We make warehouse trucks and sell them through dealers. Customers with chilled stores ask for a driverless pallet stacker that fills drive-in racking without a person in the lane.

1. Lift 1,400 kg with its centre 600 mm ahead of the fork heel. The top of the forks must travel from 90 to 3,000 mm, at 100 mm/s or more when laden.
2. Carry tray cages 1,200 mm long and 980 mm wide. Their runners leave an opening 800 mm wide and 170 mm high. Also carry open-bottomed pallets, 1,200 mm deep, with an entry 750 mm wide and 100 mm high. Support the full depth.
3. Be no wider than the 980 mm cage, and reach no more than 750 mm behind the fork heel. Turn within a 1,400 mm radius and pass a 2,600 mm door.
4. Weigh no more than 900 kg with battery.
5. Travel at 1.5 m/s empty and 1.2 m/s laden on dry, level floors. Start laden on dry 5% ramps. Damp floors may be taken more slowly.
6. Work a ten-hour day with 60 full-height lifts, on a 24 V system, and charge without a person.
7. Meet ISO 3691-4 among pedestrians. Hold the load if power or a hose fails.
8. Work at 2 to 25 °C, with condensation.
9. Let dealers reach battery, controls and hydraulics with hand tools, without lifting the truck.
10. We expect to build 200 a year. We have a general fabrication and machine shop, an assembly hall, and regular suppliers of castings, forgings, mouldings, sheet work, coating, hydraulics, drives and electronics.

# The design

**Carrying 1,400 kg on a short body**

Length, width and mass decide the layout together.

| Choice | Option | Result at the brief's limits |
|---|---|---|
| Support | Counterweight | With the front axle 100 mm behind the heel and all mass at the rear limit: 1,400 × 700 / 650 = 1,508 kg. Too heavy |
| | Legs outside the load | Wider than the 980 mm cage |
| | **Legs under the forks** | Legs 621 mm over both, inside the 800 mm opening |
| Mast | One stage | The upper carriage rollers sit 335 mm above the forks, so it stands over 3,335 mm. Fails the door |
| | **Two stages, chains 2:1** | Crosshead at 1,943 mm closed, 1,455 mm stroke |
| Lift | One central cylinder | An equal plunger is 49.5 mm, its barrel about 85 mm. That leaves 73 of the 158 mm between body and carriage for the 45 mm chain bar, cables and running gaps. Too tight |
| | **Two outboard cylinders** | They stand beside the uprights, within the width |
| Traction motor | Lying beside the wheel | 293 mm with brake and encoder, plus a 75 mm wheel, against 335 mm inside the body |
| | **Upright, fixed** | Gearbox and wheel swing below it |

The load rollers pivot 600 mm ahead of the heel, straight under the load's centre, on a 1,042 mm wheelbase. With the pivots at 508 mm the truck would turn in about 1,240 mm instead of 1,330, but the load would hang 92 mm ahead of them, and with the truck's own weight counted the rear would carry 1.5 kN less. The brief allows 1,400 mm, so I gave up the tighter turn.

**Legs that fit beneath the forks**

Each leg is a welded box, 121 mm wide and 52 mm high, standing 18 mm off the floor. The crest of a 5% ramp takes 1,042 × 0.05 / 4 = 13 mm of that. Laden, a leg carries about 7.75 kN. At the foot plate's front edge that gives 7.75 kN × 724 mm / 52,000 mm³ = 108 MPa in S355. Where the box opens for the rollers, the two side plates alone see 73 MPa.

Two 80 mm rollers rock in each leg. Each carries about 395 kg of its 600 kg rating. The forks have windows above them, so they can nest at 90 mm.

**Forks and mast**

A fork is a 6.35 mm channel, 180 × 65 mm, with a 12.7 mm bar inside each flange. At the heel, 6.87 kN × 600 mm / 34,800 mm³ = 118 MPa.

The chains pull 850 mm behind the load's centre. The carriage rollers are 300 mm apart, so each takes 13.73 × 850 / 300 / 2 = 19.5 kN. The same moment puts 104 MPa in each inner upright, a 103 × 48 × 12 mm channel. With the carriage's weight a roller sees 20 kN. On 30 mm of tread that is about 800 MPa of contact pressure, against 820 MPa at which the S355 track would keep deforming. This margin is small: it is gone at 20 × (820 / 800)² = 21 kN, which a load slightly off centre can bring. How far off centre loads may sit, or a harder track, must be settled before release.

Two LH1034 chains share payload and carriage at 7.4 kN each, 6.6 times below their 48.9 kN strength. Threaded anchors even them out and take up 52 mm of stretch.

**Keeping grip on one driven wheel**

The drive hangs on parallel links. Its spring gives 168 N/mm × 20 mm = 3.36 kN, and the drive's weight brings the wheel load to 4.2 kN. A jacking screw sets this, makes up for tyre wear and frees the spring for service.

At a friction of 0.5 the wheel grips with 2.10 kN. Starting laden on 5%, with 2% rolling resistance, takes 2,220 × 9.81 × 0.07 = 1.52 kN. At 0.3, on a damp floor, grip is only 1.26 kN, so ramps must be dry. Laden, they are taken with the load uphill, which adds weight at the rear.

| Axis | Needed | Available |
|---|---|---|
| Traction | 50 N m level, 175 N m on the ramp | 107 N m rated, 400 peak (18 N m × 24 × 0.93) |
| Steering on the spot, at a worst friction of 0.8 | 0.8 × 4.2 kN × 75 / 4 = 63 N m | 42 × 5 × 0.95 = 200 N m |
| Lift | 2 × (payload + carriage) + inner mast = about 31 kN | 36 kN rated from two 35 mm plungers |

The steering bearing is rated at 135 kN static. Each cylinder rod would buckle at about 65 kN over its 1,536 mm free length; it carries 16 kN.

**Pieces for 200 trucks a year**

At this volume cut, bent and welded plate avoids casting tools and lets sizes change. It asks for standard thicknesses, room at the bends, and bores reamed after welding.

| Pieces | Material | Process |
|---|---|---|
| Body walls, side frames, decks, pump shelf | S235, 4.76 to 9.53 mm | Laser, bend or roll, weld |
| Leg plates, towers, carriage plates, fork channels and bars | S355, 6.35 to 15.88 mm | Laser, bend, weld; pivots reamed in line |
| Uprights; base and anchor bars | S355 channel; flat bar | Saw, drill, weld |
| Drive seat | S355 | Laser, weld, then mill the bearing seat |
| Pulleys, roller axles | C45 | Turn |
| Pivot pins; steering gears | 42CrMo4 | Turn, harden, grind; gears also hobbed |
| Cable sheave, tension sleeve | Acetal | Turn |
| Rear cover, side panels | DC01, 1.9 mm | Laser; cover rolled |
| Top cap | ABS, 3 mm | Vacuum form with 3° draft |
| Electrical panel | 5052, 6.35 mm | Laser, tap, leave bare |
| Mast screen | Polycarbonate, 5 mm | Rout |

Motors, gearbox, bearings, cylinders, power pack, wheels, battery, controllers and sensors are bought.

**Stopping among people**

Two safety scanners look out of the rear corners, 172 mm above the floor, low enough for a 200 mm test body. A pressure-sensitive bumper backs them up. A safety relay removes brake and valve supply and drive torque, whatever the output board does.

Laden from 1.2 m/s, the truck brakes at 2.10 / 2.220 = 0.95 m/s² and stops in 0.76 m. The protective fields reach 1.3 m, which leaves 0.54 m, or 0.45 s, for scanner, relay and brake to react; that time is still to be measured. Laden speed falls to 0.9 m/s on damp floors and ramps. Travel forks first, or with forks above 500 mm, is held to 0.3 m/s. No safety scanner looks ahead of the load, so travel forks first belongs in a lane closed to people. Laden, the truck also climbs ramps forks first. Lanes, pick-up places and these ramps, with the floor where it turns in, need entrance guards that tell people from the truck. The safety controller must stop travel forks first when one trips or the radio link to them fails. Still to be worked out for each site are guards that pass truck and load but nobody beside them, how far from the truck's path they stand, and a safe radio link. Each site pays for these.

**Oil, cables and chain stretch**

The plungers take 2.8 litres from a 4 litre tank. At 6.7 l/min a full lift takes 25 s, or 116 mm/s at the forks. A check valve holds the load, and each cylinder has a burst valve. The DN8 hoses bend at 150 mm or more.

The carriage cable runs over its own sheave beside the chains. A sprung sleeve with 40 mm of travel keeps it taut as they stretch. Two draw-wires compare mast and fork heights; a mismatch means a slack chain and stops lowering.

**Building and servicing it**

Weld the legs and chassis, then the outer mast. Pin in the bogies, fit castors and cylinders, and raise the finished drive from below. Lower in the inner mast with its carriage, then fit top rollers and chains. Set the wheel load once mast and power pack are aboard. Panel, battery, sensor head and covers follow.

The motor's coupling hub is pressed on at the bench with the shaft supported, so its bearings carry no press force.

The rear cover gives access to the controls, and the battery slides out sideways. The pump motor stands behind the electrical panel, which must come off before the power pack is drawn out. Removing the drive needs the truck on blocks.

**Check against the brief**

| Need | Verdict |
|---|---|
| 1. Load, height, lift speed | Met by calculation: 1,400 kg at 600 mm, 90 to 3,000 mm, 116 mm/s. Stability at full height is to be tested |
| 2. Cages and pallets | Met: forks 680 mm across, 1,220 mm long, 90 mm high |
| 3. Space | Met: 956 mm wide, 673 mm behind the heel, about 1,330 mm radius, 2,302 mm high |
| 4. Mass | Met by calculation, to be confirmed by weighing: a similar truck weighs 740 kg; adding up the pieces gives about 820 kg, 80 under the limit |
| 5. Travel | Body first: 3,000 / 24 / 60 × π × 0.23 = 1.51 m/s on a new tyre, 1.36 with 11 mm worn off. Laden: met. Empty: met when new, missed from 0.4 mm of wear on, unless the motor's maker allows 3,310 rpm; to be settled before release. Forks first: missed, held to 0.3 m/s; is that enough in your lanes, and laden up your ramps? Laden start on a dry 5% ramp: met by calculation, load uphill |
| 6. Working day | To be tested. The battery holds 25.6 × 180 = 4.6 kWh; 60 lifts take 1.3 and controls about 1.3, leaving 2.0 for travel. Rear contacts charge it unattended; 24 V met |
| 7. ISO 3691-4, holding the load | Body first: to be tested. Forks first among pedestrians: missed, as no safety scanner looks that way and the entrance guards have still to be worked out. Check and burst valves hold the load; to be tested |
| 8. Cold and condensation | To be tested. The body is vented, and the output board has no coating in the model yet; it needs one |
| 9. Service | Met for battery, controls and power pack, with the panel removed for the last. Reach to the hose ends at the cylinders is to be tested |
| 10. 200 a year | The processes suit your shops and suppliers, with no hard tooling beyond the cap's form. Whether the shops have the hours for 200 is still to be worked out |

**Where the margins are thin**

- At 820 kg the castors keep about 2.1 kN under rated load, and at 740 kg with the same balance about 1.5 kN. With the pivots at 508 mm they would keep 0.6 kN and almost none. The first truck must be weighed.
- With rated load at full height, truck and load have their centre at about (1,400 × 3.6 + 820 × 1.3) / 2,220 = 2.75 m, so each 1% of slope takes 0.6 kN m. With the mast's bending counted, the truck would tip at about 5% with the pivots at 508 mm. At 600 mm they add 6.3 × 1.042 − 4.8 × 0.950 = 2.0 kN m, which makes it about 8%. A tilt test must confirm it. Where the floor grips well, the 11 N m brake holds back with 11 × 24 / 0.93 / 0.115 m = 2.47 kN. A full stop then acts like a slope of 2.47 / (2.220 × 9.81) = 11.3%, if only for 0.3 s. From 0.3 m/s the truck's motion can raise that centre by 0.3² / (2 × 9.81) = 4.6 mm at most, and tipping over takes 2,750 × 0.08² / 2 = 8.8 mm. I therefore keep 0.3 m/s as the limit with a raised load. The sum leaves out the mast's sway and the push of the drive's spring, so the limit must be brake-tested; it may fall.
- The welds at the fork heels, and where the chains' cross tie meets the mast's stays, are estimated to last 125,000 rated lifts, about eight years at 60 a day over 250 days. They need yearly inspection. A crack could drop the load, so the controller must count lifts and lock the lift at a limit, until the carriage is replaced and the tie's welds are cut out and renewed. The model doesn't have this count yet. A fatigue test must set that limit.

The model below has no entrance guards and no safe radio link. I hold its release for these, for the limit on off-centre loads or a harder track, for the empty speed on worn tyres, for the output board's coating and for the brake test with a raised load; the limit on lifts can follow before delivery.

design.py (build123d, millimetres) builds the pieces and their assembly, and ends with product, the parts list, where each made piece names the folder of its shop programs. Its other words: bodies: what moves as one, the first standing still; joins: how the copies of a body hold; joints: a tree, each at 0 in the pose drawn; stops: copies that meet at the end of a range; loops: pins that close a linkage; couples: gears, screws, belts and cables; rolls: how it runs on the floor; springs: their two ends; cables: drawn only; order: each copy with the way it comes from, and how far; show: about six seconds of the product at work; along: threaded on before the wire is fixed; carries: the load of its use; yearly: how many are made in a year; spec: the ratings, loads, sizes and flows of such a product; drives: what moves each axis; tools: tool points with their payload. Part 1 of 5:

FILE: design.py
"""Driverless fork-over stacker, 1,400 kg at 600 mm, fork height 90 to 3,000 mm.

x runs toward the fork tips from the fork heel, y across, z up from the floor.
Pieces of the drive are built about the steering axis, those of the carriage from the top of the forks.
"""

import math

from build123d import *


# ---------------------------------------------------------------- stock
T_COVER, T_BAND, T_WALL, T_FORK, T_DECK, T_PLATE, T_HEAVY, T_BLOCK = 1.9, 3.04, 4.76, 6.35, 9.53, 12.7, 15.88, 25.4
CLEAR = {3: 3.4, 5: 5.5, 6: 6.6, 8: 9, 10: 11, 12: 13.5, 16: 17}  # clearance holes
SINK = {12: 26.9}  # countersink for an ISO 10642 head
CLIP = {6: (5.7, 0.7, 0.8), 16: (15.2, 1, 1.1), 20: (19, 1.2, 1.3), 25: (23.9, 1.2, 1.3)}  # DIN 471: groove diameter, ring, groove width
PIN_PLAY, PIN_TIGHT, PIN_SEAT = 0.04, 0.05, 10  # a pivot pin is pressed into the first lug, and slides through the rest
GRIP_PLAY = 1.5  # behind a pivot pin's circlip, for the pull of the welds and the paint
RING_TIGHT = 0.02  # seat of a turning outer ring, N7
NUT_HOLE, GLAND_THREAD, LEAD_HOLE = 8, 16, 12  # for a DIN 929 M6 weld nut, an M16 x 1.5 cable gland and a small grommet
SIDES = (-1, 1)  # near, far

# ---------------------------------------------------------------- chassis
GROUND = 18
BODY_HALF, BODY_FRONT, BODY_TOP, PILLAR_BACK, PILLAR_BEND = 420, -270, 1300, -325, 10
WALL_IN = BODY_FRONT - T_WALL
FRAME_OUT = BODY_HALF - T_WALL
FRAME_IN = FRAME_OUT - T_FORK
FRAME_FRONT, FRAME_BACK = -290, -480
DRIVE_WINDOW, BATTERY_WINDOW = ((-456, -344), (345, 700), 12), ((-448, -330), (735, 1235), 4)  # x, z, corner
SKIRT_HALF, SKIRT_BACK, SKIRT_R = 425, -620, 60
CASTOR_H = 152
DECK_UNDER, DECK_INNER = CASTOR_H + T_BAND, 240
DECK_TOP = DECK_UNDER + T_DECK
COVER_HALF, COVER_BACK, COVER_R, COVER_FRONT, COVER_Z, COVER_NOTCH = 421, -612, 55, -449, (297, 1291), 25
BAND_BACK, BAND_TOP = COVER_BACK + T_COVER, 300
SLOT_TOP, SLOT_FRONT, SLOT_INNER = 260, -375, 270  # the scanners look out through these corner slots
TONGUE_HALF, TONGUE_TOP = 245, 345
COVER_ROWS = (325, 1275)
COVER_SCREWS = [(y, z) for z in COVER_ROWS for y in (-200, 0, 200)]
COVER_STUDS = [(s * 230, z) for z in COVER_ROWS for s in SIDES]  # the cover hangs on them until it is lifted
COVER_STUD = (8, 4, (13, 3.1), 6, 9)  # DIN 923 M6: shoulder, its length, head, thread, its length
COVER_EYE = COVER_STUD[2][0] + 0.5
COVER_DROP = (COVER_EYE - COVER_STUD[0]) / 2
HANDLES, HANDLE_CUT, HANDLE_DEPTH = [(s * 280, 1150) for s in SIDES], (110, 40), 20
KNOB_D, TRIM_H, TRIM_T = 56, 16, 1.5
SIDE_X, SIDE_Z = (-465, -326), (301, 1298)
SIDE_SCREWS = [(x, z) for x in (-435, -338) for z in (315, 718, 1255)]
PILLAR_SCREWS = [(-300, z) for z in (310, 650)]
VENT_X, VENT_Z, VENT_PITCH, VENTS, VENT_SLOT, VENT_SLANT = -386, 1126, 21, 6, (30, 5), 30
PLATE_AT, PLATE_SIZE = (-381, 1271), (58, 44)
MARKER_AT, BUTTON_HOLE = (-522, 280), 22.5
CAP_FRONT, CAP_BOTTOM, CAP_WALL, CAP_EDGE, CAP_DRAFT, CAP_SPACER, CAP_WASHER = -331, 1295, 3, 12, 3, 15, 1.6
CAP_TOP = BODY_TOP + T_WALL + CAP_SPACER + CAP_WALL
CAP_SCREWS = [(x, s * y) for x in (-560, -370) for y in (230, 350) for s in SIDES]
CONSOLE_HALF, CONSOLE_X, CONSOLE_TOP, CONSOLE_RIDGE, CONSOLE_SLOPE, CONSOLE_DRAFT = 200, (-592, -366), 1428, -420, 20, 5
CONSOLE = {"stop": (-535, 0), "key": (-554, -140), "start": (-473, -140), "reset": (-473, -70), "display": (-505, 112)}
GRILLE_HOLE, GRILLE = 6, [(x, z) for x in (-414, -404, -394) for z in range(1355, 1406, 10)]
BUMPER_FRONT, BUMPER_Z, EDGE_Z, EDGE_DEPTH = -260, (22, 130), (24, 82), 50
BUMPER_SCREW_Z, BUMPER_SIDE_X, BUMPER_REAR_Y = 116, (-527, -413, -299), (-300, -100, 100, 300)
EDGE_LEAD = (-180, 53)  # y, z where the sensing edge's lead goes in
CHARGE_Y, CHARGE_Z, CHARGE_HALF, CHARGE_T, CHARGE_FOOT_Z = -130, (250, 440), 45, 15, (205, 380)
CHARGE_FACE = -645  # 28 behind the safety edge's face, so that the edge meets an obstacle first
CHARGE_SCREWS = [(CHARGE_Y + s * 28, z) for s in SIDES for z in (220, 350)]
CHARGE_STUDS = [(CHARGE_Y + s * 20, 270) for s in SIDES]
FOOT_FRONT = -124

# ---------------------------------------------------------------- legs and load rollers
LEG_Y, LEG_W, LEG_TOP, LEG_TIP, LEG_TAPER = 250, 121, 70, 747, 632
LEG_GAP = LEG_W - 2 * T_PLATE
POCKET_X, LEG_FLOOR_END, NOSE_SCREW_X = (492, 708), 462, 724
FOOT_TOP = LEG_TOP + T_PLATE
BOGIE_X, BOGIE_PIN, BOGIE_SWING = 600, 16, 5  # under the load's centre
ROLLER_D, ROLLER_W, ROLLER_PITCH, ROLLER_HUB, AXLE_D, SHIM = 80, 70, 100, 60, 20, 2
ROLLER_BEARING = (20, 47, 14)  # 6204
BOGIE_GRIP, SLEEVE_TUBE, SLEEVE_L = LEG_W + GRIP_PLAY, (27, 3), ROLLER_W - 2 * ROLLER_BEARING[2]
ROCKER_Y, ROCKER_R, ROCKER_TAIL, ROLL_PIN, ROLL_PIN_L = ROLLER_W / 2 + SHIM, 18, 120, 4, 30
CASTOR_Y, CASTOR_HOLES = 305, (105, 80)

# ---------------------------------------------------------------- drive and steering
STEER_X, WHEEL_D, WHEEL_W, WHEEL_PCD, WHEEL_BOLTS = -442, 230, 75, 85, 5
AXLE_Z = WHEEL_D / 2
LAY_Y, SPUR_RATIO, BEVEL_RATIO = 80, 4, 6
GEAR_Z, GEAR_FACE, MODULE, GEAR_TEETH, PINION_TEETH, BACKLASH = 292, 22, 2.5, 100, 20, 0.12
GEAR_BORE, GEAR_LAND, GEAR_PILOT, GEARBOX_PCD = 70, 165, 4, 95
PINION_Y = -MODULE * (GEAR_TEETH + PINION_TEETH) / 2
PINION_Z, PINION_FACE, PINION_BORE, PINION_KEY = GEAR_Z - 1, 24, 20, (6, 12.8)  # DIN 6885 key 6 x 6
SLEW_BORE, SLEW_D, SLEW_B, SLEW_PITCH, SLEW_PCD, SLEW_SINK = 115, 240, 28, 178, (139, 217), 8.6
SLEW_Z = GEAR_Z + GEAR_FACE + 3
SEAT_BORE, SEAT_RECESS, SEAT_RELIEF, SEAT_HALF = SLEW_D + 0.1, 3, (192, 5), 130
SEAT_Z = SLEW_Z + SLEW_B - SEAT_RECESS
SEAT_TOP = SEAT_Z + T_HEAVY
MOTOR_SPIGOT, MOTOR_PCD, MOTOR_FLANGE, MOTOR_D, MOTOR_L = 130, 165, (200, 12), 140, 210  # IEC B5, frame 90
BRAKE_D, BRAKE_FLANGE, BRAKE_L, BRAKE_PCD = 128, 9, 48.4, 112
SERVO_NOSE, SERVO_HOLES, HOME_Y, SEAT_CLAMPS = 52, 64, 140, [(-66, -135), (66, -135), (42, 200)]
ANGLE_BEARING, ANGLE_D, ANGLE_PITCH, ANGLE_GEAR_Z, ANGLE_FACE = 135, 36, 56, GEAR_Z + 4, 12  # the steering angle encoder, in degrees from +x
LINK_X, LINK_W, LINK_T, LINK_Y, LINK_Z, LINK_PIN, LINK_BORE, LINK_SWING = -400, 100, 40, (200, 320), (392, 492), 20, 23, 5
LUG_GAP, LUG_Y, LUG_TOP = LINK_W + 4, (160, 230), 525
TOWER_Y, STOP_H = 255, 30
# 168 N/mm, ends closed and ground. On a level floor the jacking screw goes ten turns past touching, is trimmed
# until a scale under the drive wheel reads 4.2 +-0.1 kN, and is locked; the castors keep 2.1 kN under rated load.
SPRING_Y, SPRING_D, SPRING_WIRE, SPRING_COILS, SPRING_FITTED, SPRING_FREE = 192, 80, 12, 4, 105, 125
SPRING_PILOT, CUP_T, CUP_SINK = (SPRING_D - 2 * SPRING_WIRE - 3, 16), 10, 3
CUP_Z = LUG_TOP + T_PLATE + SPRING_FITTED
BRIDGE_Z, JACK_L = CUP_Z + CUP_T + 30, 60  # the jacking screw frees the spring when backed off 22, and takes up 11 of tyre wear

# ---------------------------------------------------------------- mast
CHANNEL_W, CHANNEL_H, CHANNEL_T = 103, 48, 12
STAY_W = 30
STAY_EAR, STAY_EAR_H, STAY_EAR_R = 25, 20, 20  # reach, height and blend of the ears that carry the mast screen
OUTER_X, OUTER_Y, OUTER_TOP = BODY_FRONT + STAY_W + CHANNEL_W / 2, 344, 1922
ROLLER_GAP = 45  # web to web
INNER_X, INNER_Y, INNER_BOTTOM = -175, OUTER_Y - CHANNEL_T - ROLLER_GAP, 90
STROKE, RAISED = 1455, 295  # the inner mast's travel, and where it stands
HEAD_TOP, HEAD_DEPTH, HEAD_HALF, HEAD_BACK, HEAD_FRONT, HEAD_BEND = 1943, 52, 415, -344, -215, 16  # closed
HEAD_UNDER = HEAD_TOP - T_PLATE
INNER_BACK = INNER_X - CHANNEL_W / 2
RAIL_W, RAIL_BEVEL, RAIL_BOTTOM = 36, 4, 190
# Rated load presses a carriage roller with 20 kN and a top roller with 16 kN: 800 MPa on 30 of tread, under the 820 at which S355 goes on flowing.
GUIDE_D, TOP_GUIDE_D, GUIDE_W, GUIDE_BORE, GUIDE_PAD = 77.7, 62, 34, 30, (28, 1)
GUIDE_OFF = (CHANNEL_W - 2 * CHANNEL_T - GUIDE_D) / 2 - 0.1  # each roller lies on the flange that the load presses it to
STUB_SHOULDER, STUB_SEAT, STUB_PILOT = (40, 7.5), 22, (20, 10)
TOP_FACE, TOP_SOCKET, TOP_DOWEL = 58, 9, (8, 18, 21)  # dowel: diameter, length, off the axis
STUB_SCREW = (20, 20, (30, 14), 16, 22)  # ISO 7379: shoulder, its length, head, thread, its length
TOP_GUIDE_X, TOP_GUIDE_Z = INNER_BACK + CHANNEL_T + TOP_GUIDE_D / 2 + 0.1, 1892
LOW_GUIDE_X, LOW_GUIDE_Z = OUTER_X - GUIDE_OFF, 125
LOWER_TIE_H = 60
LOWER_TIE_SCREWS = [(s * (INNER_Y - dy), INNER_BOTTOM + 12) for s in SIDES for dy in (19, 37)]  # below the roller track
TIE_BACK, TIE_Z, TIE_BEND = -388, (1605, 1680), 16
BAR_W, BAR_T = 45, 20
SHELF_TOP, SHELF_X, SHELF_HALF, SHELF_INNER = 1800, (-550, -385, -160), 432, 305
GUSSET_X, GUSSET_TOP = (-195, -98), 235
PAD_W, PAD_T = 40, 12
CYL_X, CYL_D, CYL_BORE, ROD_D, GLAND_D, CYL_Z, CYL_PORT_Z = -232, 60, 50, 35, 78, (250, 1849), 268
CYL_Y = OUTER_Y + PAD_T + CYL_D / 2
SEAT_BLOCK, SEAT_BLOCK_Z, SPIGOT, KEEPER_Z, KEEPER_PITCH = 64, 205, (36, 36), 229, 36
SOCKET, SOCKET_DRAIN, KEEPER_CLEAR = (SPIGOT[0] + 0.5, SPIGOT[1] + 1), 6, 42
PEDESTAL = (50, 5, 8)  # square tube: side, wall, corner
SADDLE_X, SADDLE_SCREWS = (-325, -162), [(x, z) for x in (-310, -177) for z in (1618, 1667)]
PULLEY_X, PULLEY_Z, CHAIN_Y, SHEAVE_Y = -306, 1818, 185, 95  # closed
CHAIN_R, PULLEY_D, PULLEY_PIN, PULLEY_LUG_R = 56, 114, 25, 28
RIB_X, RIB_H, HEAD_GUSSET_Y = PULLEY_X + PULLEY_LUG_R, 40, INNER_Y - CHANNEL_T - BAR_T / 2
CHAIN_PITCH, CHAIN_D, CHAIN_PLATE, END_LINKS = 15.875, 15, 2.44, 3  # ISO 4347 leaf chain LH1034, laced 3 x 4
PULLEY_BEARING = (PULLEY_PIN, 62, 17)  # 6305
PULLEY_W = 2 * PULLEY_BEARING[2] + SHIM
CHAIN_KEEPER, CHAIN_KEEPER_R = (8, 65), 70  # a pin over each pulley, 2.5 off the chain
PULLEY_TREAD, PULLEY_RIB, SHEAVE_D, SHEAVE_GROOVE, SHEAVE_BORE = 22, 3, 128, 10, PULLEY_PIN + 0.2
ANCHOR_HEAD, ANCHOR_SHANK, ANCHOR_THREAD, ANCHOR_SLOT, ANCHOR_PIN = (26, 34), 100, 94, (5.2, 17), 6
ANCHOR_SLOTS = [s * 1.5 * CHAIN_PLATE for s in SIDES]
ANCHOR_RISE, NUT_H, LOCK_NUT_H = (58, 22), 14.8, 8  # on the mast and on the carriage; together they take up 52 of stretch
TENSION_TRAVEL, TENSION_SLEEVE, TENSION_FLANGE, TENSION_BORE = 40, (16, 20), (28, 16), 10  # the carriage cable's tensioner
TENSION_D, TENSION_WIRE, TENSION_COILS, TENSION_FITTED, TENSION_FREE = 25, 1.6, 9, 66, 105  # 22 to 45 N
SCREEN_HALF, SCREEN_Z, SCREEN_T, SCREEN_R, SCREEN_X, SCREEN_SCREW_Z = 352, (1310, 1598), 5, 10, BODY_FRONT - STAY_EAR, (1380, 1528)

# ---------------------------------------------------------------- carriage
FORK_LOW = 90
FORK_Z = FORK_LOW + 2 * RAISED
FORK_L, FORK_W, FORK_H, FORK_BEND, FORK_NOSE, FORK_TIP = 1220, 180, 65, 10, 1100, 70
FORK_BAR_END, NOSE_ROOT, NOSE_H, FORK_CABLE_Y = FORK_NOSE + 10, FORK_NOSE - 30, 45, 52
ROLLER_WINDOW = (ROLLER_PITCH + 66, ROLLER_W + 10)  # over the load rollers
FORK_R = FORK_BEND + T_FORK
DUCT, DUCT_X = 8, (40, 980)
DUCT_Y, DUCT_Z = FORK_W / 2 - T_FORK - T_PLATE + DUCT / 2, DUCT / 2 - FORK_R
BOX_BACK, BOX_HALF, BOX_H = -112, LEG_Y + FORK_W / 2, 286
BOX_FRONT = -8  # a pallet meets the sides and the top, and not the sensors
BOX_SCREWS, CHEEK_SCREW = [(x, s * 290) for s in SIDES for x in (-85, -55)], (-85, 337)
CHEEK_Y, CHEEK_TOP = INNER_Y - CHANNEL_T - ROLLER_GAP, 410
CARRIAGE_GUIDES = [(INNER_X - GUIDE_OFF, 35), (INNER_X + GUIDE_OFF, 335)]  # x, z
LIFT_BAR_X, LIFT_BAR_Z = -266, 140
CAMERA_Z, HEEL_SENSOR, HUB_Z = 225, (-60, 40), 105

# ---------------------------------------------------------------- sensor head
POST_X, POST_TUBE, HOOD_Z, HOOD_X, HOOD_HALF = -465, (50, 3, 5), (2205, 2302), (-515, -410), 52
POST_SCREWS = [(POST_X + a * 22, s * 42) for a in SIDES for s in SIDES]
GUARD_HALF, GUARD_TOP, GUARD_FOOT = 300, 1878, 42
GUARD_SCREWS = [(SHELF_X[0] + 28, y) for y in (-280, -120, 280)]
LAMP_AT, LAMP_D, LAMP_Z = (-473, -230), 66, (1885, 2003)
RADIO_AT, RADIO_SIZE = (-490, 150), (100, 130, 160)
RADIO_SCREWS = [(-470, RADIO_AT[1] + s * 76) for s in SIDES]
LIDAR_X, LIDAR_HOLES = -467, 76
# Draw-wire encoders: where the wire leaves, and the case (deep, wide, high, the wire off its middle)
STUD_REACH, WIRE_PITCH = 12, 90
WIRE_AT, WIRE_CASE = (HEAD_BACK - STUD_REACH, -60), (42, 66, 62, 0)
FORK_WIRE_AT, FORK_WIRE_CASE = (LIFT_BAR_X + BAR_W + STUD_REACH, -110), (60, 66, 86, -17)
FOOT_GLAND, FOOT_LEAD = (-179, -20), (115, 45)  # the fork encoder's lead: x, y in the foot plate and y, z in the bulkhead

# ---------------------------------------------------------------- inside the body
TRAY_Z, TRAY_NEAR, TRAY_LIP = 735, -215, 40
TRAY_TOP, SLIDE_X, SLIDE_W, SLIDE_T = TRAY_Z + T_WALL, (-421, -357), 20, 3
BATTERY_X, BATTERY_Y, BATTERY_Z, BATTERY_H = (-445, -333), (-180, 375), TRAY_TOP + SLIDE_T, 400
BATTERY_MIDDLE, BATTERY_STOP_Y, BATTERY_PULL = sum(BATTERY_X) / 2, -160, 280
BATTERY_STOP = (8, 10, (13, 5.5), 6, 11)  # ISO 7379: shoulder, its length, head, thread, its length
BATTERY_FOOT = (96, 30, 4)  # wide, long, thick
BATTERY_SCREWS = [(x, BATTERY_Y[1] + 18) for x in SLIDE_X]
PUMP_AT, PUMP_Z, MANIFOLD, TANK = (-389, -312), 640, (150, 176, 50), (150, 120, 330)
PUMP_SCREWS = [(PUMP_AT[0] + a * 50, PUMP_AT[1] + s * 77) for a in SIDES for s in SIDES]
PUMP_PORTS, HOSE_X, ELBOW_OUT, ELBOW_STAND, SWIVEL_STAND = [(-250, 15), (-330, 38)], -288, 34, 28, 54  # ports: y, and z on the manifold
HOSE_D, HOSE_BEND = 16.6, 150  # EN 853 2SN DN8, which may bend to R 115
# The scanners hang head down and dip into the decks: they scan 172 above the floor, and see the 200 mm test body of ISO 3691-4.
SCANNER_AT, SCANNER_HOLES, SCANNER_TOP, SCANNER_WELL = (-555, 360), 44, 238, 84
BRACKET_W, BRACKET_X, BRACKET_SCREWS, SCANNER_PLUG = 64, (-34, 55, 88), [(76, s * 18) for s in SIDES], (62, 20)  # x runs inward from the scanner's axis
PANEL_HALF, PANEL_Z, RAIL_Z = 400, (698, 745, 1285), 1270
PANEL_FACE = FRAME_BACK - T_FORK
PANEL_SCREWS = [(y, TRAY_Z - 25) for y in (-190, 100, 385)] + [(y, RAIL_Z) for y in (-385, 0, 385)]
PANEL_GROMMETS, TOP_GROMMETS = [(-80, 1165), (330, 1215)], [(-312, SHEAVE_Y), (-312, 322)]
BOARD_AT, BOARD_SIZE, BOARD_HOLES, BOARD_SPACER, BOARD_T = (270, 1060), (110, 70), (100, 60), 10, 1.6
# Plugs of the output board, from its middle.
BOARD_PLUGS = {"supply": (-36, -28), "stop": (-37, 28), "relay": (-25, 28), "bus": (-13, 28), "brake": (-12, -28), "valve": (4, -28), "coil": (20, -28), "lamp": (36, -28)}
# Units on the panel: middle (y, z), case (wide, high, deep), and terminals (y, z from the middle, diameter).
UNITS = {
    "Pump controller": ((-300, 850), (130, 120, 50), {"B+": (-30, 40, 14), "B-": (30, 40, 14), "M+": (-30, -40, 14), "M-": (30, -40, 14), "bus": (50, 0, 12), "key": (-50, 0, 8), "safe": (0, 0, 10)}),
    "Traction inverter": ((-70, 850), (180, 130, 55), {"B+": (-60, 45, 14), "B-": (-10, 45, 14), "U": (-30, -45, 14), "V": (10, -45, 14), "W": (50, -45, 14), "encoder": (72, -10, 12), "bus": (60, 45, 12), "bus 2": (-72, 0, 12), "key": (25, 45, 8), "safe": (20, 0, 10)}),
    "Steering drive": ((130, 850), (100, 130, 40), {"B+": (-30, 50, 10), "B-": (-8, 50, 10), "bus": (30, 50, 12), "motor": (-30, -48, 14), "encoder": (0, -48, 12), "home": (30, -48, 12), "key": (-30, 0, 8), "safe": (10, 0, 10)}),
    "Converter": ((300, 850), (110, 130, 40), {"in+": (-35, -45, 8), "in-": (-35, -20, 8), "key": (35, -45, 8), "out 1": (-36, 48, 10), "out 2": (-12, 48, 10), "out 3": (12, 48, 10), "out 4": (36, 48, 10)}),
    "Contactor": ((-190, 1030), (70, 80, 60), {"in": (-18, 22, 14), "out": (-18, -22, 14), "out 2": (18, -22, 14), "coil": (20, 22, 8), "mirror": (20, 0, 8)}),
    "Fuse box": ((-320, 1040), (90, 90, 40), {"in": (-25, 28, 14), "out": (-25, -28, 14), "aux+": (25, -28, 8), "aux in": (0, 0, 8), "aux 2": (25, -8, 8), "charge": (25, 28, 14), "key": (0, 28, 8), "drives": (0, -28, 12)}),
    "Charging relay": ((-190, 952), (60, 50, 50), {"in": (18, 8, 14), "out": (-18, 8, 14), "coil": (0, -14, 8)}),
    "Return bar": ((-60, 1030), (70, 90, 30), {"in": (-18, 30, 14), "pump": (-18, 0, 14), "traction": (-18, -30, 14), "charge": (18, 30, 14), "aux-": (18, 0, 8), "aux 2": (18, -30, 8)}),
    "Safety controller": ((90, 1040), (120, 110, 60), {"supply": (45, -40, 10), "bus": (-45, -40, 12), "bus 2": (-22, -40, 12), "scan 1": (0, -40, 12), "scan 2": (22, -40, 12), "bumper": (45, -15, 8), "stop": (-45, 40, 10), "start": (-22, 40, 8), "charge": (0, 40, 8), "reset": (22, 40, 8), "board": (45, 40, 10), "net": (-45, 10, 12), "height": (45, 15, 10),
                                                       "forks": (22, 15, 10), "wheel": (-45, -15, 10), "angle": (-22, -15, 10), "mirror": (0, -15, 8), "relay": (22, -15, 10)}),
    "Safety relay": ((290, 968), (90, 70, 55), {"coils": (-30, 18, 10), "board": (10, 18, 10), "pump": (-30, -18, 10), "traction": (0, -18, 10), "steering": (30, -18, 10)}),
    "Isolator": ((0, 1170), (64, 80, 50), {"in": (18, 28, 14), "out": (-18, -28, 14)}),
    "Computer": ((-260, 1190), (200, 110, 50), {"supply": (70, -35, 10), "net": (70, 0, 12), "display": (70, 35, 12)}),
    "Network switch": ((140, 1190), (130, 70, 35), {"supply": (48, -18, 10), "net": (-48, 18, 12), "net 2": (-48, -18, 12), "head": (48, 18, 14), "carriage": (15, 18, 12)}),
}
UNIT_EAR, UNIT_BASE, TERMINAL_H = 14, 4, 8

# ---------------------------------------------------------------- the load
CAGE_X, CAGE_L, CAGE_W, CAGE_TOP, CAGE_SKIRT, CAGE_POST = 15, 1200, 980, 1278, 170, 35
LEVELS, LEVEL_1, LEVEL_PITCH, TRAY_SIZE = 9, 40, 137, (540, 900, 70)

UP, DOWN, FORE, AFT, FAR, NEAR = (0, 0, 1), (0, 0, -1), (1, 0, 0), (-1, 0, 0), (0, 1, 0), (0, -1, 0)
CUT = Mode.SUBTRACT


# ================================================================ features
def outline(plane, corners):
    """A closed sketch through corners (u, v) or (u, v, radius)."""
    spots, legs = [Vector(c[0], c[1]) for c in corners], []
    for k, (corner, spot) in enumerate(zip(corners, spots)):
        back, on = (spots[k - 1] - spot).normalized(), (spots[(k + 1) % len(spots)] - spot).normalized()
        radius, half = corner[2] if len(corner) > 2 else 0, math.acos(max(back.dot(on), -1)) / 2
        reach = radius / math.tan(half)
        legs.append((spot + back * reach, spot + (back + on).normalized() * (radius / math.sin(half) - radius) if radius else None, spot + on * reach))
    with BuildSketch(plane) as sketch:
        with BuildLine():
            for (start, middle, end), following in zip(legs, legs[1:] + legs[:1]):
                if middle is not None:
                    ThreePointArc(start, middle, end)
                if (following[0] - end).length > 1e-6:
                    Line(end, following[0])
        make_face()
    return sketch.sketch


def prism(axis, start, end, corners, mode=Mode.ADD):
    """An outline extruded along an axis; its corners are (y, z) for "x", (x, z) for "y" and (x, y) for "z"."""
    plane, way = {"x": (Plane.YZ.offset(start), FORE), "y": (Plane.XZ.offset(-start), FAR), "z": (Plane.XY.offset(start), UP)}[axis]
    extrude(outline(plane, corners), amount=end - start, dir=way, mode=mode)


def turned(profile, mode=Mode.ADD, place=Location()):
    """A profile of (radius, z) revolved about the z axis of a place."""
    revolve(place * outline(Plane.XZ, profile), axis=Axis.Z.located(place), mode=mode)


def block(xs, ys, zs, mode=Mode.ADD):
    with Locations((sum(xs) / 2, sum(ys) / 2, sum(zs) / 2)):
        Box(abs(xs[1] - xs[0]), abs(ys[1] - ys[0]), abs(zs[1] - zs[0]), mode=mode)


def at(point, way=UP, across=None):
    """A place whose z axis points along way."""
    return Location(Plane(point, x_dir=across or (FORE if abs(way[0]) < 0.9 else NEAR), z_dir=way))


def rounds(d, points, way, length, mode=Mode.ADD):
    with Locations(*[at(p, way) for p in points]):
        Cylinder(d / 2, length, align=(Align.CENTER, Align.CENTER, Align.MIN), mode=mode)


def holes(d, points, way, depth):
    rounds(d, points, way, depth, CUT)


def countersunk(size, place, depth):
    r, head = CLEAR[size] / 2, SINK[size] / 2
    turned([(0, 0), (head, 0), (r, r - head), (r, -depth), (0, -depth)], CUT, place)


def square_tube(size, z0, z1):
    side, wall, r = size
    prism("z", z0, z1, rect(about(side), about(side), r))
    prism("z", z0, z1, rect(about(side - 2 * wall), about(side - 2 * wall), r - wall), CUT)


def hexagon(flats, z0, z1, mode=Mode.ADD):
    prism("z", z0, z1, circle_of(flats / math.cos(math.pi / 6), 6), mode)


def rect(us, vs, r=0):
    return [(us[0], vs[0], r), (us[1], vs[0], r), (us[1], vs[1], r), (us[0], vs[1], r)]


def about(width, middle=0):
    return middle - width / 2, middle + width / 2


def circle_of(d, count, first=0):
    return [(d / 2 * math.cos(a := math.radians(first + 360 * k / count)), d / 2 * math.sin(a)) for k in range(count)]


def grid(along, across, middle=(0, 0)):
    return [(middle[0] + a * along / 2, middle[1] + s * across / 2) for a in SIDES for s in SIDES]


def mirrored(half):
    """Corners (x, y) of the far half, completed by the near half."""
    return half + [(c[0], -c[1], *c[2:]) for c in reversed(half)]


def bent(path, t, r):
    """The section of a sheet that lies to the left of a path and is bent at each corner to an inside radius r."""
    spots = [Vector(*p) for p in path]
    lefts = [Vector(a.Y - b.Y, b.X - a.X).normalized() for a, b in zip(spots, spots[1:])]
    near, far = [], []
    for spot, a, b in zip(spots, lefts[:1] + lefts, lefts + lefts[-1:]):
        inner, turn = spot + (a + b) * (t / (1 + a.dot(b))), a.cross(b).Z
        radii = (0, 0) if abs(turn) < 1e-9 else (r + t, r) if turn > 0 else (r, r + t)
        near.append((spot.X, spot.Y, radii[0]))
        far.append((inner.X, inner.Y, radii[1]))
    return near + far[::-1]


def wrap(half, back, front, t, r):
    """The section of a sheet that wraps round the rear; half, back and r are its outside."""
    return bent([(front, half), (back, half), (back, -half), (front, -half)], t, r - t)


def ring(bore, d, z0, z1):
    return rect((bore / 2, d / 2), (z0, z1))


def teeth(count):
    """An involute spur gear, 20 degrees, with a tooth on +x."""
    pitch, angle = MODULE * count / 2, math.radians(20)
    base, tip, root = pitch * math.cos(angle), pitch + MODULE, pitch - 1.25 * MODULE
    involute = lambda r: math.tan(a := math.acos(min(base / r, 1))) - a
    half = lambda r: (math.pi * MODULE / 2 - BACKLASH) / (2 * pitch) + involute(pitch) - involute(r)
    spot = lambda r, a: (r * math.cos(a), r * math.sin(a))
    low = max(base, pitch - 0.9 * MODULE)
    foot, edges = half(low) + 0.34 * MODULE / root, []
    for k in range(count):
        mid = 2 * math.pi * k / count
        for s in SIDES:
            knee = spot(root + 0.25 * MODULE, mid + s * (half(low) + 0.05 * MODULE / root))
            edges.append(Edge.make_tangent_arc(spot(root, mid + s * foot), spot(-s, mid + s * foot + math.pi / 2), knee))
            edges.append(Edge.make_line(knee, spot(low, mid + s * half(low))))
            edges.append(Edge.make_three_point_arc(*[spot(r, mid + s * half(r)) for r in (low, pitch, tip)]))
        edges.append(Edge.make_line(spot(tip, mid - half(tip)), spot(tip, mid + half(tip))))
        edges.append(Edge.make_line(spot(root, mid + foot), spot(root, mid + 2 * math.pi / count - foot)))
    return Face(Wire(edges))


def clip_pin(d, head, grip):
    """Profile of a headed pin whose circlip groove begins grip under the head."""
    r, seat, (groove, _, width) = (d - PIN_PLAY) / 2, (d + PIN_TIGHT) / 2, CLIP[d]
    end = grip + width + 3
    return [(0, -head[1]), (head[0] / 2 - 0.5, -head[1]), (head[0] / 2, 0.5 - head[1]), (head[0] / 2, 0), (seat, 0), (seat, PIN_SEAT), (r, PIN_SEAT + 1),
            (r, grip), (groove / 2, grip), (groove / 2, grip + width), (r, grip + width), (r, end - 1), (r - 1, end), (0, end)]


# ================================================================ chassis weldment
def make_bulkhead():
    flat = BODY_HALF - T_WALL - PILLAR_BEND - 3
    with BuildPart() as wall:
        prism("z", DECK_TOP + 6, BODY_TOP, bent([(PILLAR_BACK, -BODY_HALF), (BODY_FRONT, -BODY_HALF), (BODY_FRONT, BODY_HALF), (PILLAR_BACK, BODY_HALF)], T_WALL, PILLAR_BEND))
        block((WALL_IN, BODY_FRONT), (-flat, flat), (DECK_TOP, DECK_TOP + 6))  # between the bend reliefs
        block((WALL_IN, BODY_FRONT), (-SKIRT_HALF, SKIRT_HALF), (GROUND, DECK_TOP))
        holes(25, [(WALL_IN, s * CYL_Y, CYL_PORT_Z) for s in SIDES], FORE, T_WALL)  # for the cylinders' port adaptors
        holes(20, [(WALL_IN, *FOOT_LEAD)], FORE, T_WALL)
        for s in SIDES:
            holes(CLEAR[6], [(x, s * BODY_HALF, z) for x, z in PILLAR_SCREWS], (0, -s, 0), T_WALL)
    return wall.part


def wire_screws(outlet, case):
    return [(outlet[0] - case[3], y) for y in about(WIRE_PITCH, outlet[1])]


def make_foot_plate():
    with BuildPart() as plate:
        prism("z", 0, T_PLATE, mirrored([(BODY_FRONT, SKIRT_HALF), (FOOT_FRONT, SKIRT_HALF, 10 + T_FORK)]))
        holes(6, [(*p, 0) for p in wire_screws(FORK_WIRE_AT, FORK_WIRE_CASE)], UP, T_PLATE)
        holes(GLAND_THREAD, [(*FOOT_GLAND, 0)], UP, T_PLATE)
    return plate.part


def make_base_bar():
    with BuildPart() as bar:  # with the leg blocks and foot blocks, one beam under the uprights' front flanges
        block((-T_BLOCK, 0), about(2 * LEG_Y - LEG_W), (GROUND, LEG_TOP))
    return bar.part


def make_leg_block():
    with BuildPart() as filler:
        block((-T_BLOCK, 0), about(LEG_GAP), (GROUND + T_HEAVY, GROUND + T_HEAVY + BAR_T))
    return filler.part


def make_foot_block():
    with BuildPart() as foot:
        block((-T_BLOCK, 0), (LEG_Y + LEG_W / 2, SKIRT_HALF - 20), about(LEG_TOP - GROUND))
    return foot.part


def make_base_corner():
    with BuildPart() as corner:
        prism("z", *about(LEG_TOP - GROUND), bent([(FOOT_FRONT, LEG_Y + LEG_W / 2), (FOOT_FRONT, SKIRT_HALF), (BODY_FRONT, SKIRT_HALF)], T_FORK, 10))
    return corner.part


def make_leg_side():
    with BuildPart() as side:
        prism("y", *about(T_PLATE), [(BODY_FRONT, GROUND), (LEG_TAPER, GROUND, 60), (LEG_TIP, LEG_TOP - 16, 5), (LEG_TIP, LEG_TOP, 8), (BODY_FRONT, LEG_TOP)])
        holes(BOGIE_PIN, [(BOGIE_X, -T_PLATE / 2, ROLLER_D / 2)], FAR, T_PLATE)
    return side.part


def leg_web(x0, x1, screws=()):
    with BuildPart() as web:
        block((x0, x1), about(LEG_GAP), (0, T_HEAVY))
        for x in screws:
            holes(8, [(x, 0, 0)], UP, T_HEAVY)
    return web.part


def make_leg_top():
    return leg_web(BODY_FRONT, POCKET_X[0])


def make_leg_floor():
    return leg_web(BODY_FRONT, LEG_FLOOR_END)


def make_leg_nose():
    return leg_web(POCKET_X[1], LEG_TIP - 8, [NOSE_SCREW_X])


def bumper_holes(d, half, back, t):
    for s in SIDES:
        holes(d, [(x, s * half, BUMPER_SCREW_Z) for x in BUMPER_SIDE_X], (0, -s, 0), t)
    holes(d, [(back, y, BUMPER_SCREW_Z) for y in BUMPER_REAR_Y], FORE, t)


def make_skirt():
    with BuildPart() as skirt:
        prism("z", GROUND, DECK_TOP, wrap(SKIRT_HALF, SKIRT_BACK, WALL_IN, T_FORK, SKIRT_R))
        bumper_holes(6, SKIRT_HALF, SKIRT_BACK, T_FORK)
        holes(LEAD_HOLE, [(SKIRT_BACK, *EDGE_LEAD)], FORE, T_FORK)
    return skirt.part


def make_deck():
    back, edge = SKIRT_BACK + T_FORK, SKIRT_HALF - T_FORK
    with BuildPart() as deck:
        prism("z", *about(T_DECK), [(back, DECK_INNER), (WALL_IN, DECK_INNER), (WALL_IN, edge), (back, edge, SKIRT_R - T_FORK)])
        holes(10, [(*p, -T_DECK / 2) for p in grid(*CASTOR_HOLES, (STEER_X, CASTOR_Y))], UP, T_DECK)
        with Locations(Pos(*SCANNER_AT, -T_DECK / 2) * Rot(0, 0, -45)):
            holes(SCANNER_WELL, [(0, 0, 0)], UP, T_DECK)
            holes(6, [(*p, 0) for p in BRACKET_SCREWS], UP, T_DECK)
    return deck.part


def make_scanner_bracket():
    (tip, wall, toe), high = BRACKET_X, SCANNER_TOP - DECK_TOP
    with BuildPart() as bracket:  # its wall stands in the scanner's blind sector
        prism("y", *about(BRACKET_W), bent([(tip, high), (wall, high), (wall, 0), (toe, 0)], T_BAND, 3))
        holes(CLEAR[5], [(*p, high) for p in grid(SCANNER_HOLES, SCANNER_HOLES)], UP, T_BAND)
        holes(CLEAR[6], [(*p, 0) for p in BRACKET_SCREWS], UP, T_BAND)
        holes(16, [(wall, 0, high - SCANNER_PLUG[1])], FORE, T_BAND)
    return bracket.part


def make_castor_shim():
    with BuildPart() as shim:  # changed for a thicker or thinner one to level the truck
        prism("z", 0, T_BAND, rect(about(SWIVEL_CASTOR_PLATE_PL), about(SWIVEL_CASTOR_PLATE_PW), 8))
        holes(CLEAR[10], [(*p, 0) for p in grid(*CASTOR_HOLES)], UP, T_BAND)
    return shim.part


def make_side_frame():
    with BuildPart() as frame:
        prism("y", *about(T_FORK), [(SLOT_FRONT, DECK_TOP), (FRAME_FRONT, DECK_TOP), (FRAME_FRONT, BODY_TOP), (FRAME_BACK, BODY_TOP), (FRAME_BACK, SLOT_TOP), (SLOT_FRONT, SLOT_TOP, 10)])
        for window in (DRIVE_WINDOW, BATTERY_WINDOW):
            prism("y", *about(T_FORK), rect(*window), CUT)
        holes(6, [(x, -T_FORK / 2, z) for x, z in SIDE_SCREWS + PILLAR_SCREWS], FAR, T_FORK)
    return frame.part


def make_waist_band():
    half = FRAME_OUT + T_BAND
    with BuildPart() as band:
        prism("z", DECK_TOP, BAND_TOP, wrap(half, BAND_BACK, PILLAR_BACK, T_BAND, COVER_R - 2))
        block((BAND_BACK, BAND_BACK + T_BAND), (-TONGUE_HALF, TONGUE_HALF), (BAND_TOP, TONGUE_TOP))
        block((BAND_BACK, BAND_BACK + T_BAND), about(2 * CHARGE_HALF + 30, CHARGE_Y), (TONGUE_TOP, CHARGE_Z[1] + 20))  # shuts the cover's notch
        for s in SIDES:
            block((SKIRT_BACK, SLOT_FRONT), (s * SLOT_INNER, s * SKIRT_HALF), (DECK_TOP, SLOT_TOP), CUT)
            holes(16.5, [(MARKER_AT[0], s * FRAME_OUT, MARKER_AT[1])], (0, s, 0), T_BAND)
        holes(NUT_HOLE, [(BAND_BACK, y, z) for y, z in COVER_SCREWS[:3]], FORE, T_BAND)
        holes(CLEAR[6], [(BAND_BACK, y, z) for y, z in CHARGE_SCREWS + COVER_STUDS[:2]], FORE, T_BAND)
        holes(24, [(BAND_BACK, y, z) for y, z in CHARGE_STUDS], FORE, T_BAND)
    return band.part


def make_tower():
    arm = BRIDGE_Z + T_HEAVY
    with BuildPart() as tower:  # carries the suspension links and the spring
        prism("x", *about(T_PLATE), [(TOWER_Y, DECK_TOP), (365, DECK_TOP), (365, SLOT_TOP, 10), (FRAME_IN, SLOT_TOP + 80), (FRAME_IN, TRAY_Z), (LUG_Y[0] - 10, TRAY_Z), (LUG_Y[0] - 10, arm), (TOWER_Y, arm, 12)])
        prism("x", *about(T_PLATE), rect((300, 375), (570, 690), 20), CUT)
        holes(LINK_PIN, [(-T_PLATE / 2, LINK_Y[1], z) for z in LINK_Z], FORE, T_PLATE)
    return tower.part


def make_link_stop():
    with BuildPart() as stop:
        block(about(LUG_GAP), (0, T_PLATE), (0, STOP_H))
    return stop.part


def make_spring_plate():
    with BuildPart() as plate:
        prism("z", 0, T_PLATE, rect(about(LUG_GAP + 2 * T_PLATE), about(84), 5))
        holes(20.5, [(0, 0, 0)], UP, T_PLATE)
    return plate.part


def make_spring_pilot():
    r, high = SPRING_PILOT[0] / 2, SPRING_PILOT[1]
    with BuildPart() as pilot:  # plug-welded from behind
        turned([(0, -10), (9.5, -10), (10, -9.5), (10, 0), (r, 0), (r, high - 3), (r - 3, high), (0, high)])
    return pilot.part


def make_spring_bridge():
    with BuildPart() as bridge:  # tapped for the jacking screw
        prism("z", 0, T_HEAVY, rect(about(LUG_GAP + 2 * T_PLATE), about(84), 5))
        holes(16, [(0, 0, 0)], UP, T_HEAVY)
    return bridge.part


def make_spring_cup():
    r, high, rim = SPRING_PILOT[0] / 2, SPRING_PILOT[1], SPRING_D / 2
    with BuildPart() as cup:  # the jacking screw's tip stands in its sink
        turned([(0, -high), (r - 3, -high), (r, 3 - high), (r, 0), (rim, 0), (rim, CUP_T - 1), (rim - 1, CUP_T), (0, CUP_T)])
        holes(CLEAR[16], [(0, 0, CUP_T)], DOWN, CUP_SINK)
    return cup.part

def make_battery_tray():
    with BuildPart() as tray:
        prism("y", TRAY_NEAR, FRAME_IN, bent([(WALL_IN, TRAY_TOP), (FRAME_BACK, TRAY_TOP), (FRAME_BACK, TRAY_Z - TRAY_LIP)], T_WALL, 5))
        prism("z", TRAY_Z, TRAY_Z + T_WALL, [(WALL_IN, FRAME_IN - 14), (WALL_IN, FRAME_IN), (WALL_IN - 14, FRAME_IN)], CUT)
        holes(NUT_HOLE, [(x, y, TRAY_Z) for x, y in BATTERY_SCREWS], UP, T_WALL)
        holes(NUT_HOLE, [(FRAME_BACK, y, z) for y, z in PANEL_SCREWS[:3]], FORE, T_WALL)
        holes(38, [(LINK_X, SPRING_Y, TRAY_Z)], UP, T_WALL)  # over the jacking screw
        with BuildSketch(Plane.XY.offset(TRAY_Z)):  # the battery's stop screw runs here
            with Locations((BATTERY_MIDDLE, BATTERY_STOP_Y + BATTERY_PULL / 2)):
                SlotCenterToCenter(BATTERY_PULL, BATTERY_STOP[0] + 1, rotation=90)
        extrude(amount=T_WALL, mode=CUT)
    return tray.part


def make_battery_slide():
    with BuildPart() as strip:
        block(about(SLIDE_W), (BATTERY_Y[0], FRAME_IN - 2), (0, SLIDE_T))
        holes(NUT_HOLE, [(0, BATTERY_SCREWS[0][1], 0)], UP, SLIDE_T)
    return strip.part


def make_battery_keeper():
    wide, _, thick = BATTERY_FOOT
    with BuildPart() as keeper:  # the battery slides in from the far side, and its near foot under this
        prism("y", -T_FORK, 0, rect(about(wide + 50), (0, 40)))
        block(about(wide + 2), (-T_FORK, 0), (0, SLIDE_T + thick + 0.5), CUT)
    return keeper.part


def make_pump_shelf():
    (y0, y1), front, inner = about(TANK[1] + 6, PUMP_AT[1]), PUMP_AT[0] + TANK[0] / 2 + 3, TRAY_NEAR - 5
    with BuildPart() as shelf:
        prism("z", PUMP_Z - T_DECK, PUMP_Z, [(-470, -FRAME_IN), (HOSE_X - 14, -FRAME_IN), (HOSE_X - 14, -CYL_Y + 16, 6), (WALL_IN, -CYL_Y + 16), (WALL_IN, inner), (-470, inner, 5),
                                             (-470, y1), (front - 12, y1, 8), (front - 12, y0, 8), (-470, y0)])
        holes(8, [(x, y, PUMP_Z) for x, y in PUMP_SCREWS], DOWN, T_DECK)
    return shelf.part


def make_panel_rail():
    with BuildPart() as rail:
        block((0, 10), (-FRAME_IN, FRAME_IN), about(30))
        holes(6, [(0, y, 0) for y, _ in PANEL_SCREWS[3:]], FORE, 10)
    return rail.part


def make_top_plate():
    top, start, lip = BODY_TOP + T_WALL, BAND_BACK + 14, TONGUE_HALF
    with BuildPart() as plate:  # takes the pull of the mast stays back to the side frames
        prism("z", BODY_TOP, top, mirrored([(BODY_FRONT, BODY_HALF, PILLAR_BEND + T_WALL), (PILLAR_BACK, BODY_HALF), (PILLAR_BACK, FRAME_OUT - 1), (start, FRAME_OUT - 1, 45)]))
        prism("y", -lip, lip, bent([(start, top), (BAND_BACK, top), (BAND_BACK, BODY_TOP - 42)], T_WALL, 7))
        prism("z", BODY_TOP, top, rect((-570, -400), about(340), 15), CUT)  # the console's leads pass here
        holes(NUT_HOLE, [(x, y, BODY_TOP) for x, y in CAP_SCREWS], UP, T_WALL)
        holes(20, [(x, y, BODY_TOP) for x, y in TOP_GROMMETS], UP, T_WALL)
        holes(NUT_HOLE, [(BAND_BACK, y, z) for y, z in COVER_SCREWS[3:]], FORE, T_WALL)
        holes(CLEAR[6], [(BAND_BACK, y, z) for y, z in COVER_STUDS[2:]], FORE, T_WALL)
    return plate.part


# ================================================================ outer mast
def channel(x, y, z0, z1):
    """The near upright's section: its back at -y, open toward the middle. The far one is its mirror image, turned round."""
    block(about(CHANNEL_W, x), (-y, CHANNEL_H - y), (z0, z1))
    block(about(CHANNEL_W - 2 * CHANNEL_T, x), (CHANNEL_T - y, CHANNEL_H - y), (z0, z1), CUT)


def outer_upright(side):
    with BuildPart() as upright:
        channel(OUTER_X, OUTER_Y, FOOT_TOP, OUTER_TOP)
        holes(8, [(x, -OUTER_Y, z) for x, z in SADDLE_SCREWS[2:]], FAR, CHANNEL_T)
        holes(STUB_SCREW[0], [(TOP_GUIDE_X, -OUTER_Y, TOP_GUIDE_Z)], FAR, CHANNEL_T)
        holes(TOP_DOWEL[0], [(TOP_GUIDE_X + TOP_DOWEL[2], -OUTER_Y, TOP_GUIDE_Z)], FAR, CHANNEL_T)
        if side > 0:
            mirror(about=Plane.YZ, mode=Mode.REPLACE)
    return upright.part


def make_outer_upright_near():
    return outer_upright(-1)


def make_outer_upright_far():
    return outer_upright(1)


def make_mast_gusset():
    with BuildPart() as gusset:
        prism("y", *about(T_PLATE), [(GUSSET_X[0], FOOT_TOP), (FOOT_FRONT, FOOT_TOP), (GUSSET_X[1], FOOT_TOP + 28, 10), (GUSSET_X[1], GUSSET_TOP, 15), (GUSSET_X[0], GUSSET_TOP, 15)])
    return gusset.part


def make_mast_stay():
    front, half = BODY_FRONT + STAY_W, STAY_EAR_H / 2
    ears = [corner for z in SCREEN_SCREW_Z for corner in ((BODY_FRONT, z - half, STAY_EAR_R), (SCREEN_X, z - half), (SCREEN_X, z + half), (BODY_FRONT, z + half, STAY_EAR_R))]
    with BuildPart() as stay:  # a web from upright to bulkhead, so that the body stiffens the mast
        prism("y", *about(T_PLATE), [(front, FOOT_TOP), (BODY_FRONT, FOOT_TOP), *ears, (BODY_FRONT, TIE_Z[0]), (front, TIE_Z[0])])
        holes(6, [(SCREEN_X, 0, z) for z in SCREEN_SCREW_Z], FORE, 16)  # they end within the ears, clear of the edge that the load stretches
    return stay.part


STAY_Y = OUTER_Y - T_PLATE / 2
SCREEN_SCREWS = [(s * STAY_Y, z) for s in SIDES for z in SCREEN_SCREW_Z]


def make_mast_screen():
    with BuildPart() as screen:  # keeps hands at the console from the edge that the carriage passes
        prism("x", -SCREEN_T, 0, rect((-SCREEN_HALF, SCREEN_HALF), SCREEN_Z, SCREEN_R))
        holes(CLEAR[6], [(0, *p) for p in SCREEN_SCREWS], AFT, SCREEN_T)
    return screen.part


def make_barrel_pad():
    with BuildPart() as pad:  # the saddle holds the cylinder against it
        block(about(PAD_W), about(PAD_T), TIE_Z)
    return pad.part


def make_pedestal():
    with BuildPart() as tube:
        square_tube(PEDESTAL, 0, SEAT_BLOCK_Z - FOOT_TOP)
    return tube.part


def make_cylinder_seat():
    high, keepers = CYL_Z[0] - SEAT_BLOCK_Z, [(s * KEEPER_PITCH / 2, SEAT_BLOCK / 2, KEEPER_Z - SEAT_BLOCK_Z) for s in SIDES]
    with BuildPart() as seat:
        block(about(SEAT_BLOCK), about(SEAT_BLOCK), (0, high))
        holes(SOCKET[0], [(0, 0, high)], DOWN, SOCKET[1])
        holes(SOCKET_DRAIN, [(0, 0, 0)], UP, high)  # drains the socket and vents the pedestal
        holes(8, keepers, NEAR, SEAT_BLOCK)  # two screws lie in the groove of the cylinder's spigot
        holes(CLEAR[8], keepers, NEAR, KEEPER_CLEAR)
    return seat.part


def make_mast_tie():
    with BuildPart() as tie:
        prism("z", *TIE_Z, wrap(OUTER_Y, TIE_BACK, OUTER_X - CHANNEL_W / 2, T_DECK, TIE_BEND + T_DECK))
        for s in SIDES:
            holes(8, [(x, s * OUTER_Y, z) for x, z in SADDLE_SCREWS[:2]], (0, -s, 0), T_DECK)
    return tie.part


def anchor_bar(back, half, chain_x, cable_hole):
    block((back, back + BAR_W), (-half, half), (0, BAR_T))
    holes(CLEAR[16], [(chain_x, s * CHAIN_Y, 0) for s in SIDES], UP, BAR_T)
    holes(cable_hole, [(chain_x, SHEAVE_Y, 0)], UP, BAR_T)


def make_anchor_bar():
    with BuildPart() as bar:
        anchor_bar(TIE_BACK + T_DECK, OUTER_Y - T_DECK - TIE_BEND, PULLEY_X - CHAIN_R, CLEAR[TENSION_SLEEVE[0]])
        holes(6, [(*p, 0) for p in wire_screws(WIRE_AT, WIRE_CASE)], UP, BAR_T)
    return bar.part


TENSION_FOOT, TENSION_THREAD = -TENSION_FITTED - TENSION_FLANGE[1], 14


def make_tension_sleeve():
    (shank, body), rim, bore = [d / 2 for d in TENSION_SLEEVE], TENSION_FLANGE[0] / 2, TENSION_BORE / 2
    groove, _, width = CLIP[TENSION_SLEEVE[0]]
    top, shank = BAR_T + width + 3, shank - PIN_PLAY / 2
    with BuildPart() as sleeve:  # slides in the anchor bar; a gland in its foot grips the cable, which the spring keeps taut as the chains stretch
        turned([(bore, TENSION_FOOT), (rim, TENSION_FOOT), (rim, -TENSION_FITTED), (body, -TENSION_FITTED), (body, -TENSION_TRAVEL), (shank, -TENSION_TRAVEL), (shank, BAR_T - 0.1), (groove / 2, BAR_T - 0.1),
                (groove / 2, BAR_T - 0.1 + width), (shank, BAR_T - 0.1 + width), (shank, top - 1), (shank - 1, top), (bore, top)])
        holes(GLAND_THREAD, [(0, 0, TENSION_FOOT)], UP, TENSION_THREAD)
    return sleeve.part


def make_tension_spring():
    with BuildPart() as spring:
        turned(ring(TENSION_D - 2 * TENSION_WIRE, TENSION_D, 0, TENSION_FITTED))
    return spring.part


def make_mast_shelf():
    back, middle, front = SHELF_X
    flange = OUTER_X - CHANNEL_W / 2
    with BuildPart() as shelf:
        prism("z", -T_HEAVY, 0, mirrored([(back, GUARD_HALF, 10), (middle + 55, SHELF_HALF, 40), (front, SHELF_HALF, 15), (front, OUTER_Y), (flange, OUTER_Y), (flange, SHELF_INNER), (middle, SHELF_INNER, 20)]))
        holes(CYL_D + 2, [(CYL_X, s * CYL_Y, 0) for s in SIDES], DOWN, T_HEAVY)
        holes(6, [(x, y, 0) for x, y in POST_SCREWS + GUARD_SCREWS + RADIO_SCREWS], DOWN, T_HEAVY)
        holes(CLEAR[16], [(*LAMP_AT, 0)], DOWN, T_HEAVY)
        holes(GLAND_THREAD, [(*TOP_GROMMETS[1], 0)], DOWN, T_HEAVY)  # grips the head trunk
    return shelf.part


def make_saddle():
    r, (x0, x1) = CYL_D / 2, SADDLE_X
    top = CYL_Y - OUTER_Y + r
    with BuildPart() as saddle:
        path = [(x0, 0), (CYL_X - r, 0), (CYL_X - r, top), (CYL_X + r, top), (CYL_X + r, 0), (x1, 0)]
        section = bent(path, T_BAND, 3)
        for k, radius in ((2, r), (3, r), (-3, r + T_BAND), (-4, r + T_BAND)):  # the crown lies on the barrel
            section[k] = (*section[k][:2], radius)
        prism("z", *about(TIE_Z[1] - TIE_Z[0]), section)
        holes(CLEAR[8], [(x, 0, z - sum(TIE_Z) / 2) for x, z in SADDLE_SCREWS], FAR, T_BAND)
    return saddle.part


def stub_outside(shoulder):
    thick, r = STUB_SHOULDER[1], GUIDE_BORE / 2 + 0.01
    return [(shoulder / 2, 0), (shoulder / 2, thick), (r, thick), (r, thick + STUB_SEAT - 1), (r - 1, thick + STUB_SEAT)]


def make_roller_stub():
    r, deep = STUB_PILOT[0] / 2 - 0.05, STUB_PILOT[1]
    with BuildPart() as stub:  # fillet-welded round its shoulder
        turned([(0, -deep), (r - 1, -deep), (r, 1 - deep), (r, 0), *stub_outside(STUB_SHOULDER[0]), (0, STUB_SHOULDER[1] + STUB_SEAT)])
    return stub.part


def make_top_stub():
    socket, core = STUB_SCREW[0] / 2, STUB_SCREW[3] / 2
    with BuildPart() as stub:  # fitted once the inner mast is in: the screw's ground shoulder locates it in the web and takes the shear
        turned([(core, TOP_SOCKET), (socket, TOP_SOCKET), (socket, 0), *stub_outside(TOP_FACE), (core, STUB_SHOULDER[1] + STUB_SEAT)])
        holes(TOP_DOWEL[0], [(TOP_DOWEL[2], 0, 0)], UP, STUB_SHOULDER[1])
    return stub.part


# ================================================================ inner mast, drawn closed
def inner_upright(side):
    with BuildPart() as upright:
        channel(INNER_X, INNER_Y, INNER_BOTTOM, HEAD_UNDER)
        holes(STUB_PILOT[0], [(LOW_GUIDE_X, -INNER_Y, LOW_GUIDE_Z)], FAR, CHANNEL_T)
        holes(8, [(INNER_BACK, y, z) for y, z in LOWER_TIE_SCREWS[:2]], FORE, CHANNEL_T)
        if side > 0:
            mirror(about=Plane.YZ, mode=Mode.REPLACE)
    return upright.part


def make_inner_upright_near():
    return inner_upright(-1)


def make_inner_upright_far():
    return inner_upright(1)


def make_mast_rail():
    t, b = CHANNEL_T / 2, RAIL_BEVEL
    with BuildPart() as rail:  # the top roller runs on it; both bevels are welded flush, and lie beside the tread
        prism("x", RAIL_BOTTOM, HEAD_UNDER, [(0, b - t), (b, -t), (RAIL_W, -t), (RAIL_W, t), (b, t), (0, t - b)])
    return rail.part


def make_crosshead_plate():
    ear, front = INNER_Y - CHANNEL_H, INNER_X + CHANNEL_W / 2  # the ears cap the uprights: they tie the flanges and stop the carriage's upper rollers
    with BuildPart() as plate:
        prism("z", -T_PLATE, 0, mirrored([(HEAD_BACK, HEAD_HALF, HEAD_BEND + T_DECK), (front - 6, HEAD_HALF, 6), (front, INNER_Y), (front, ear), (HEAD_FRONT, ear, 5)]))
        for s in SIDES:
            countersunk(12, at((CYL_X, s * CYL_Y, 0)), T_PLATE)
    return plate.part


def make_crosshead_band():
    with BuildPart() as band:
        prism("z", -HEAD_DEPTH, -T_PLATE, wrap(HEAD_HALF, HEAD_BACK, INNER_X + CHANNEL_W / 2 - 12, T_DECK, HEAD_BEND + T_DECK))
        holes(6, [(HEAD_BACK, WIRE_AT[1], -34)], FORE, T_DECK)  # the height wire's eye
    return band.part
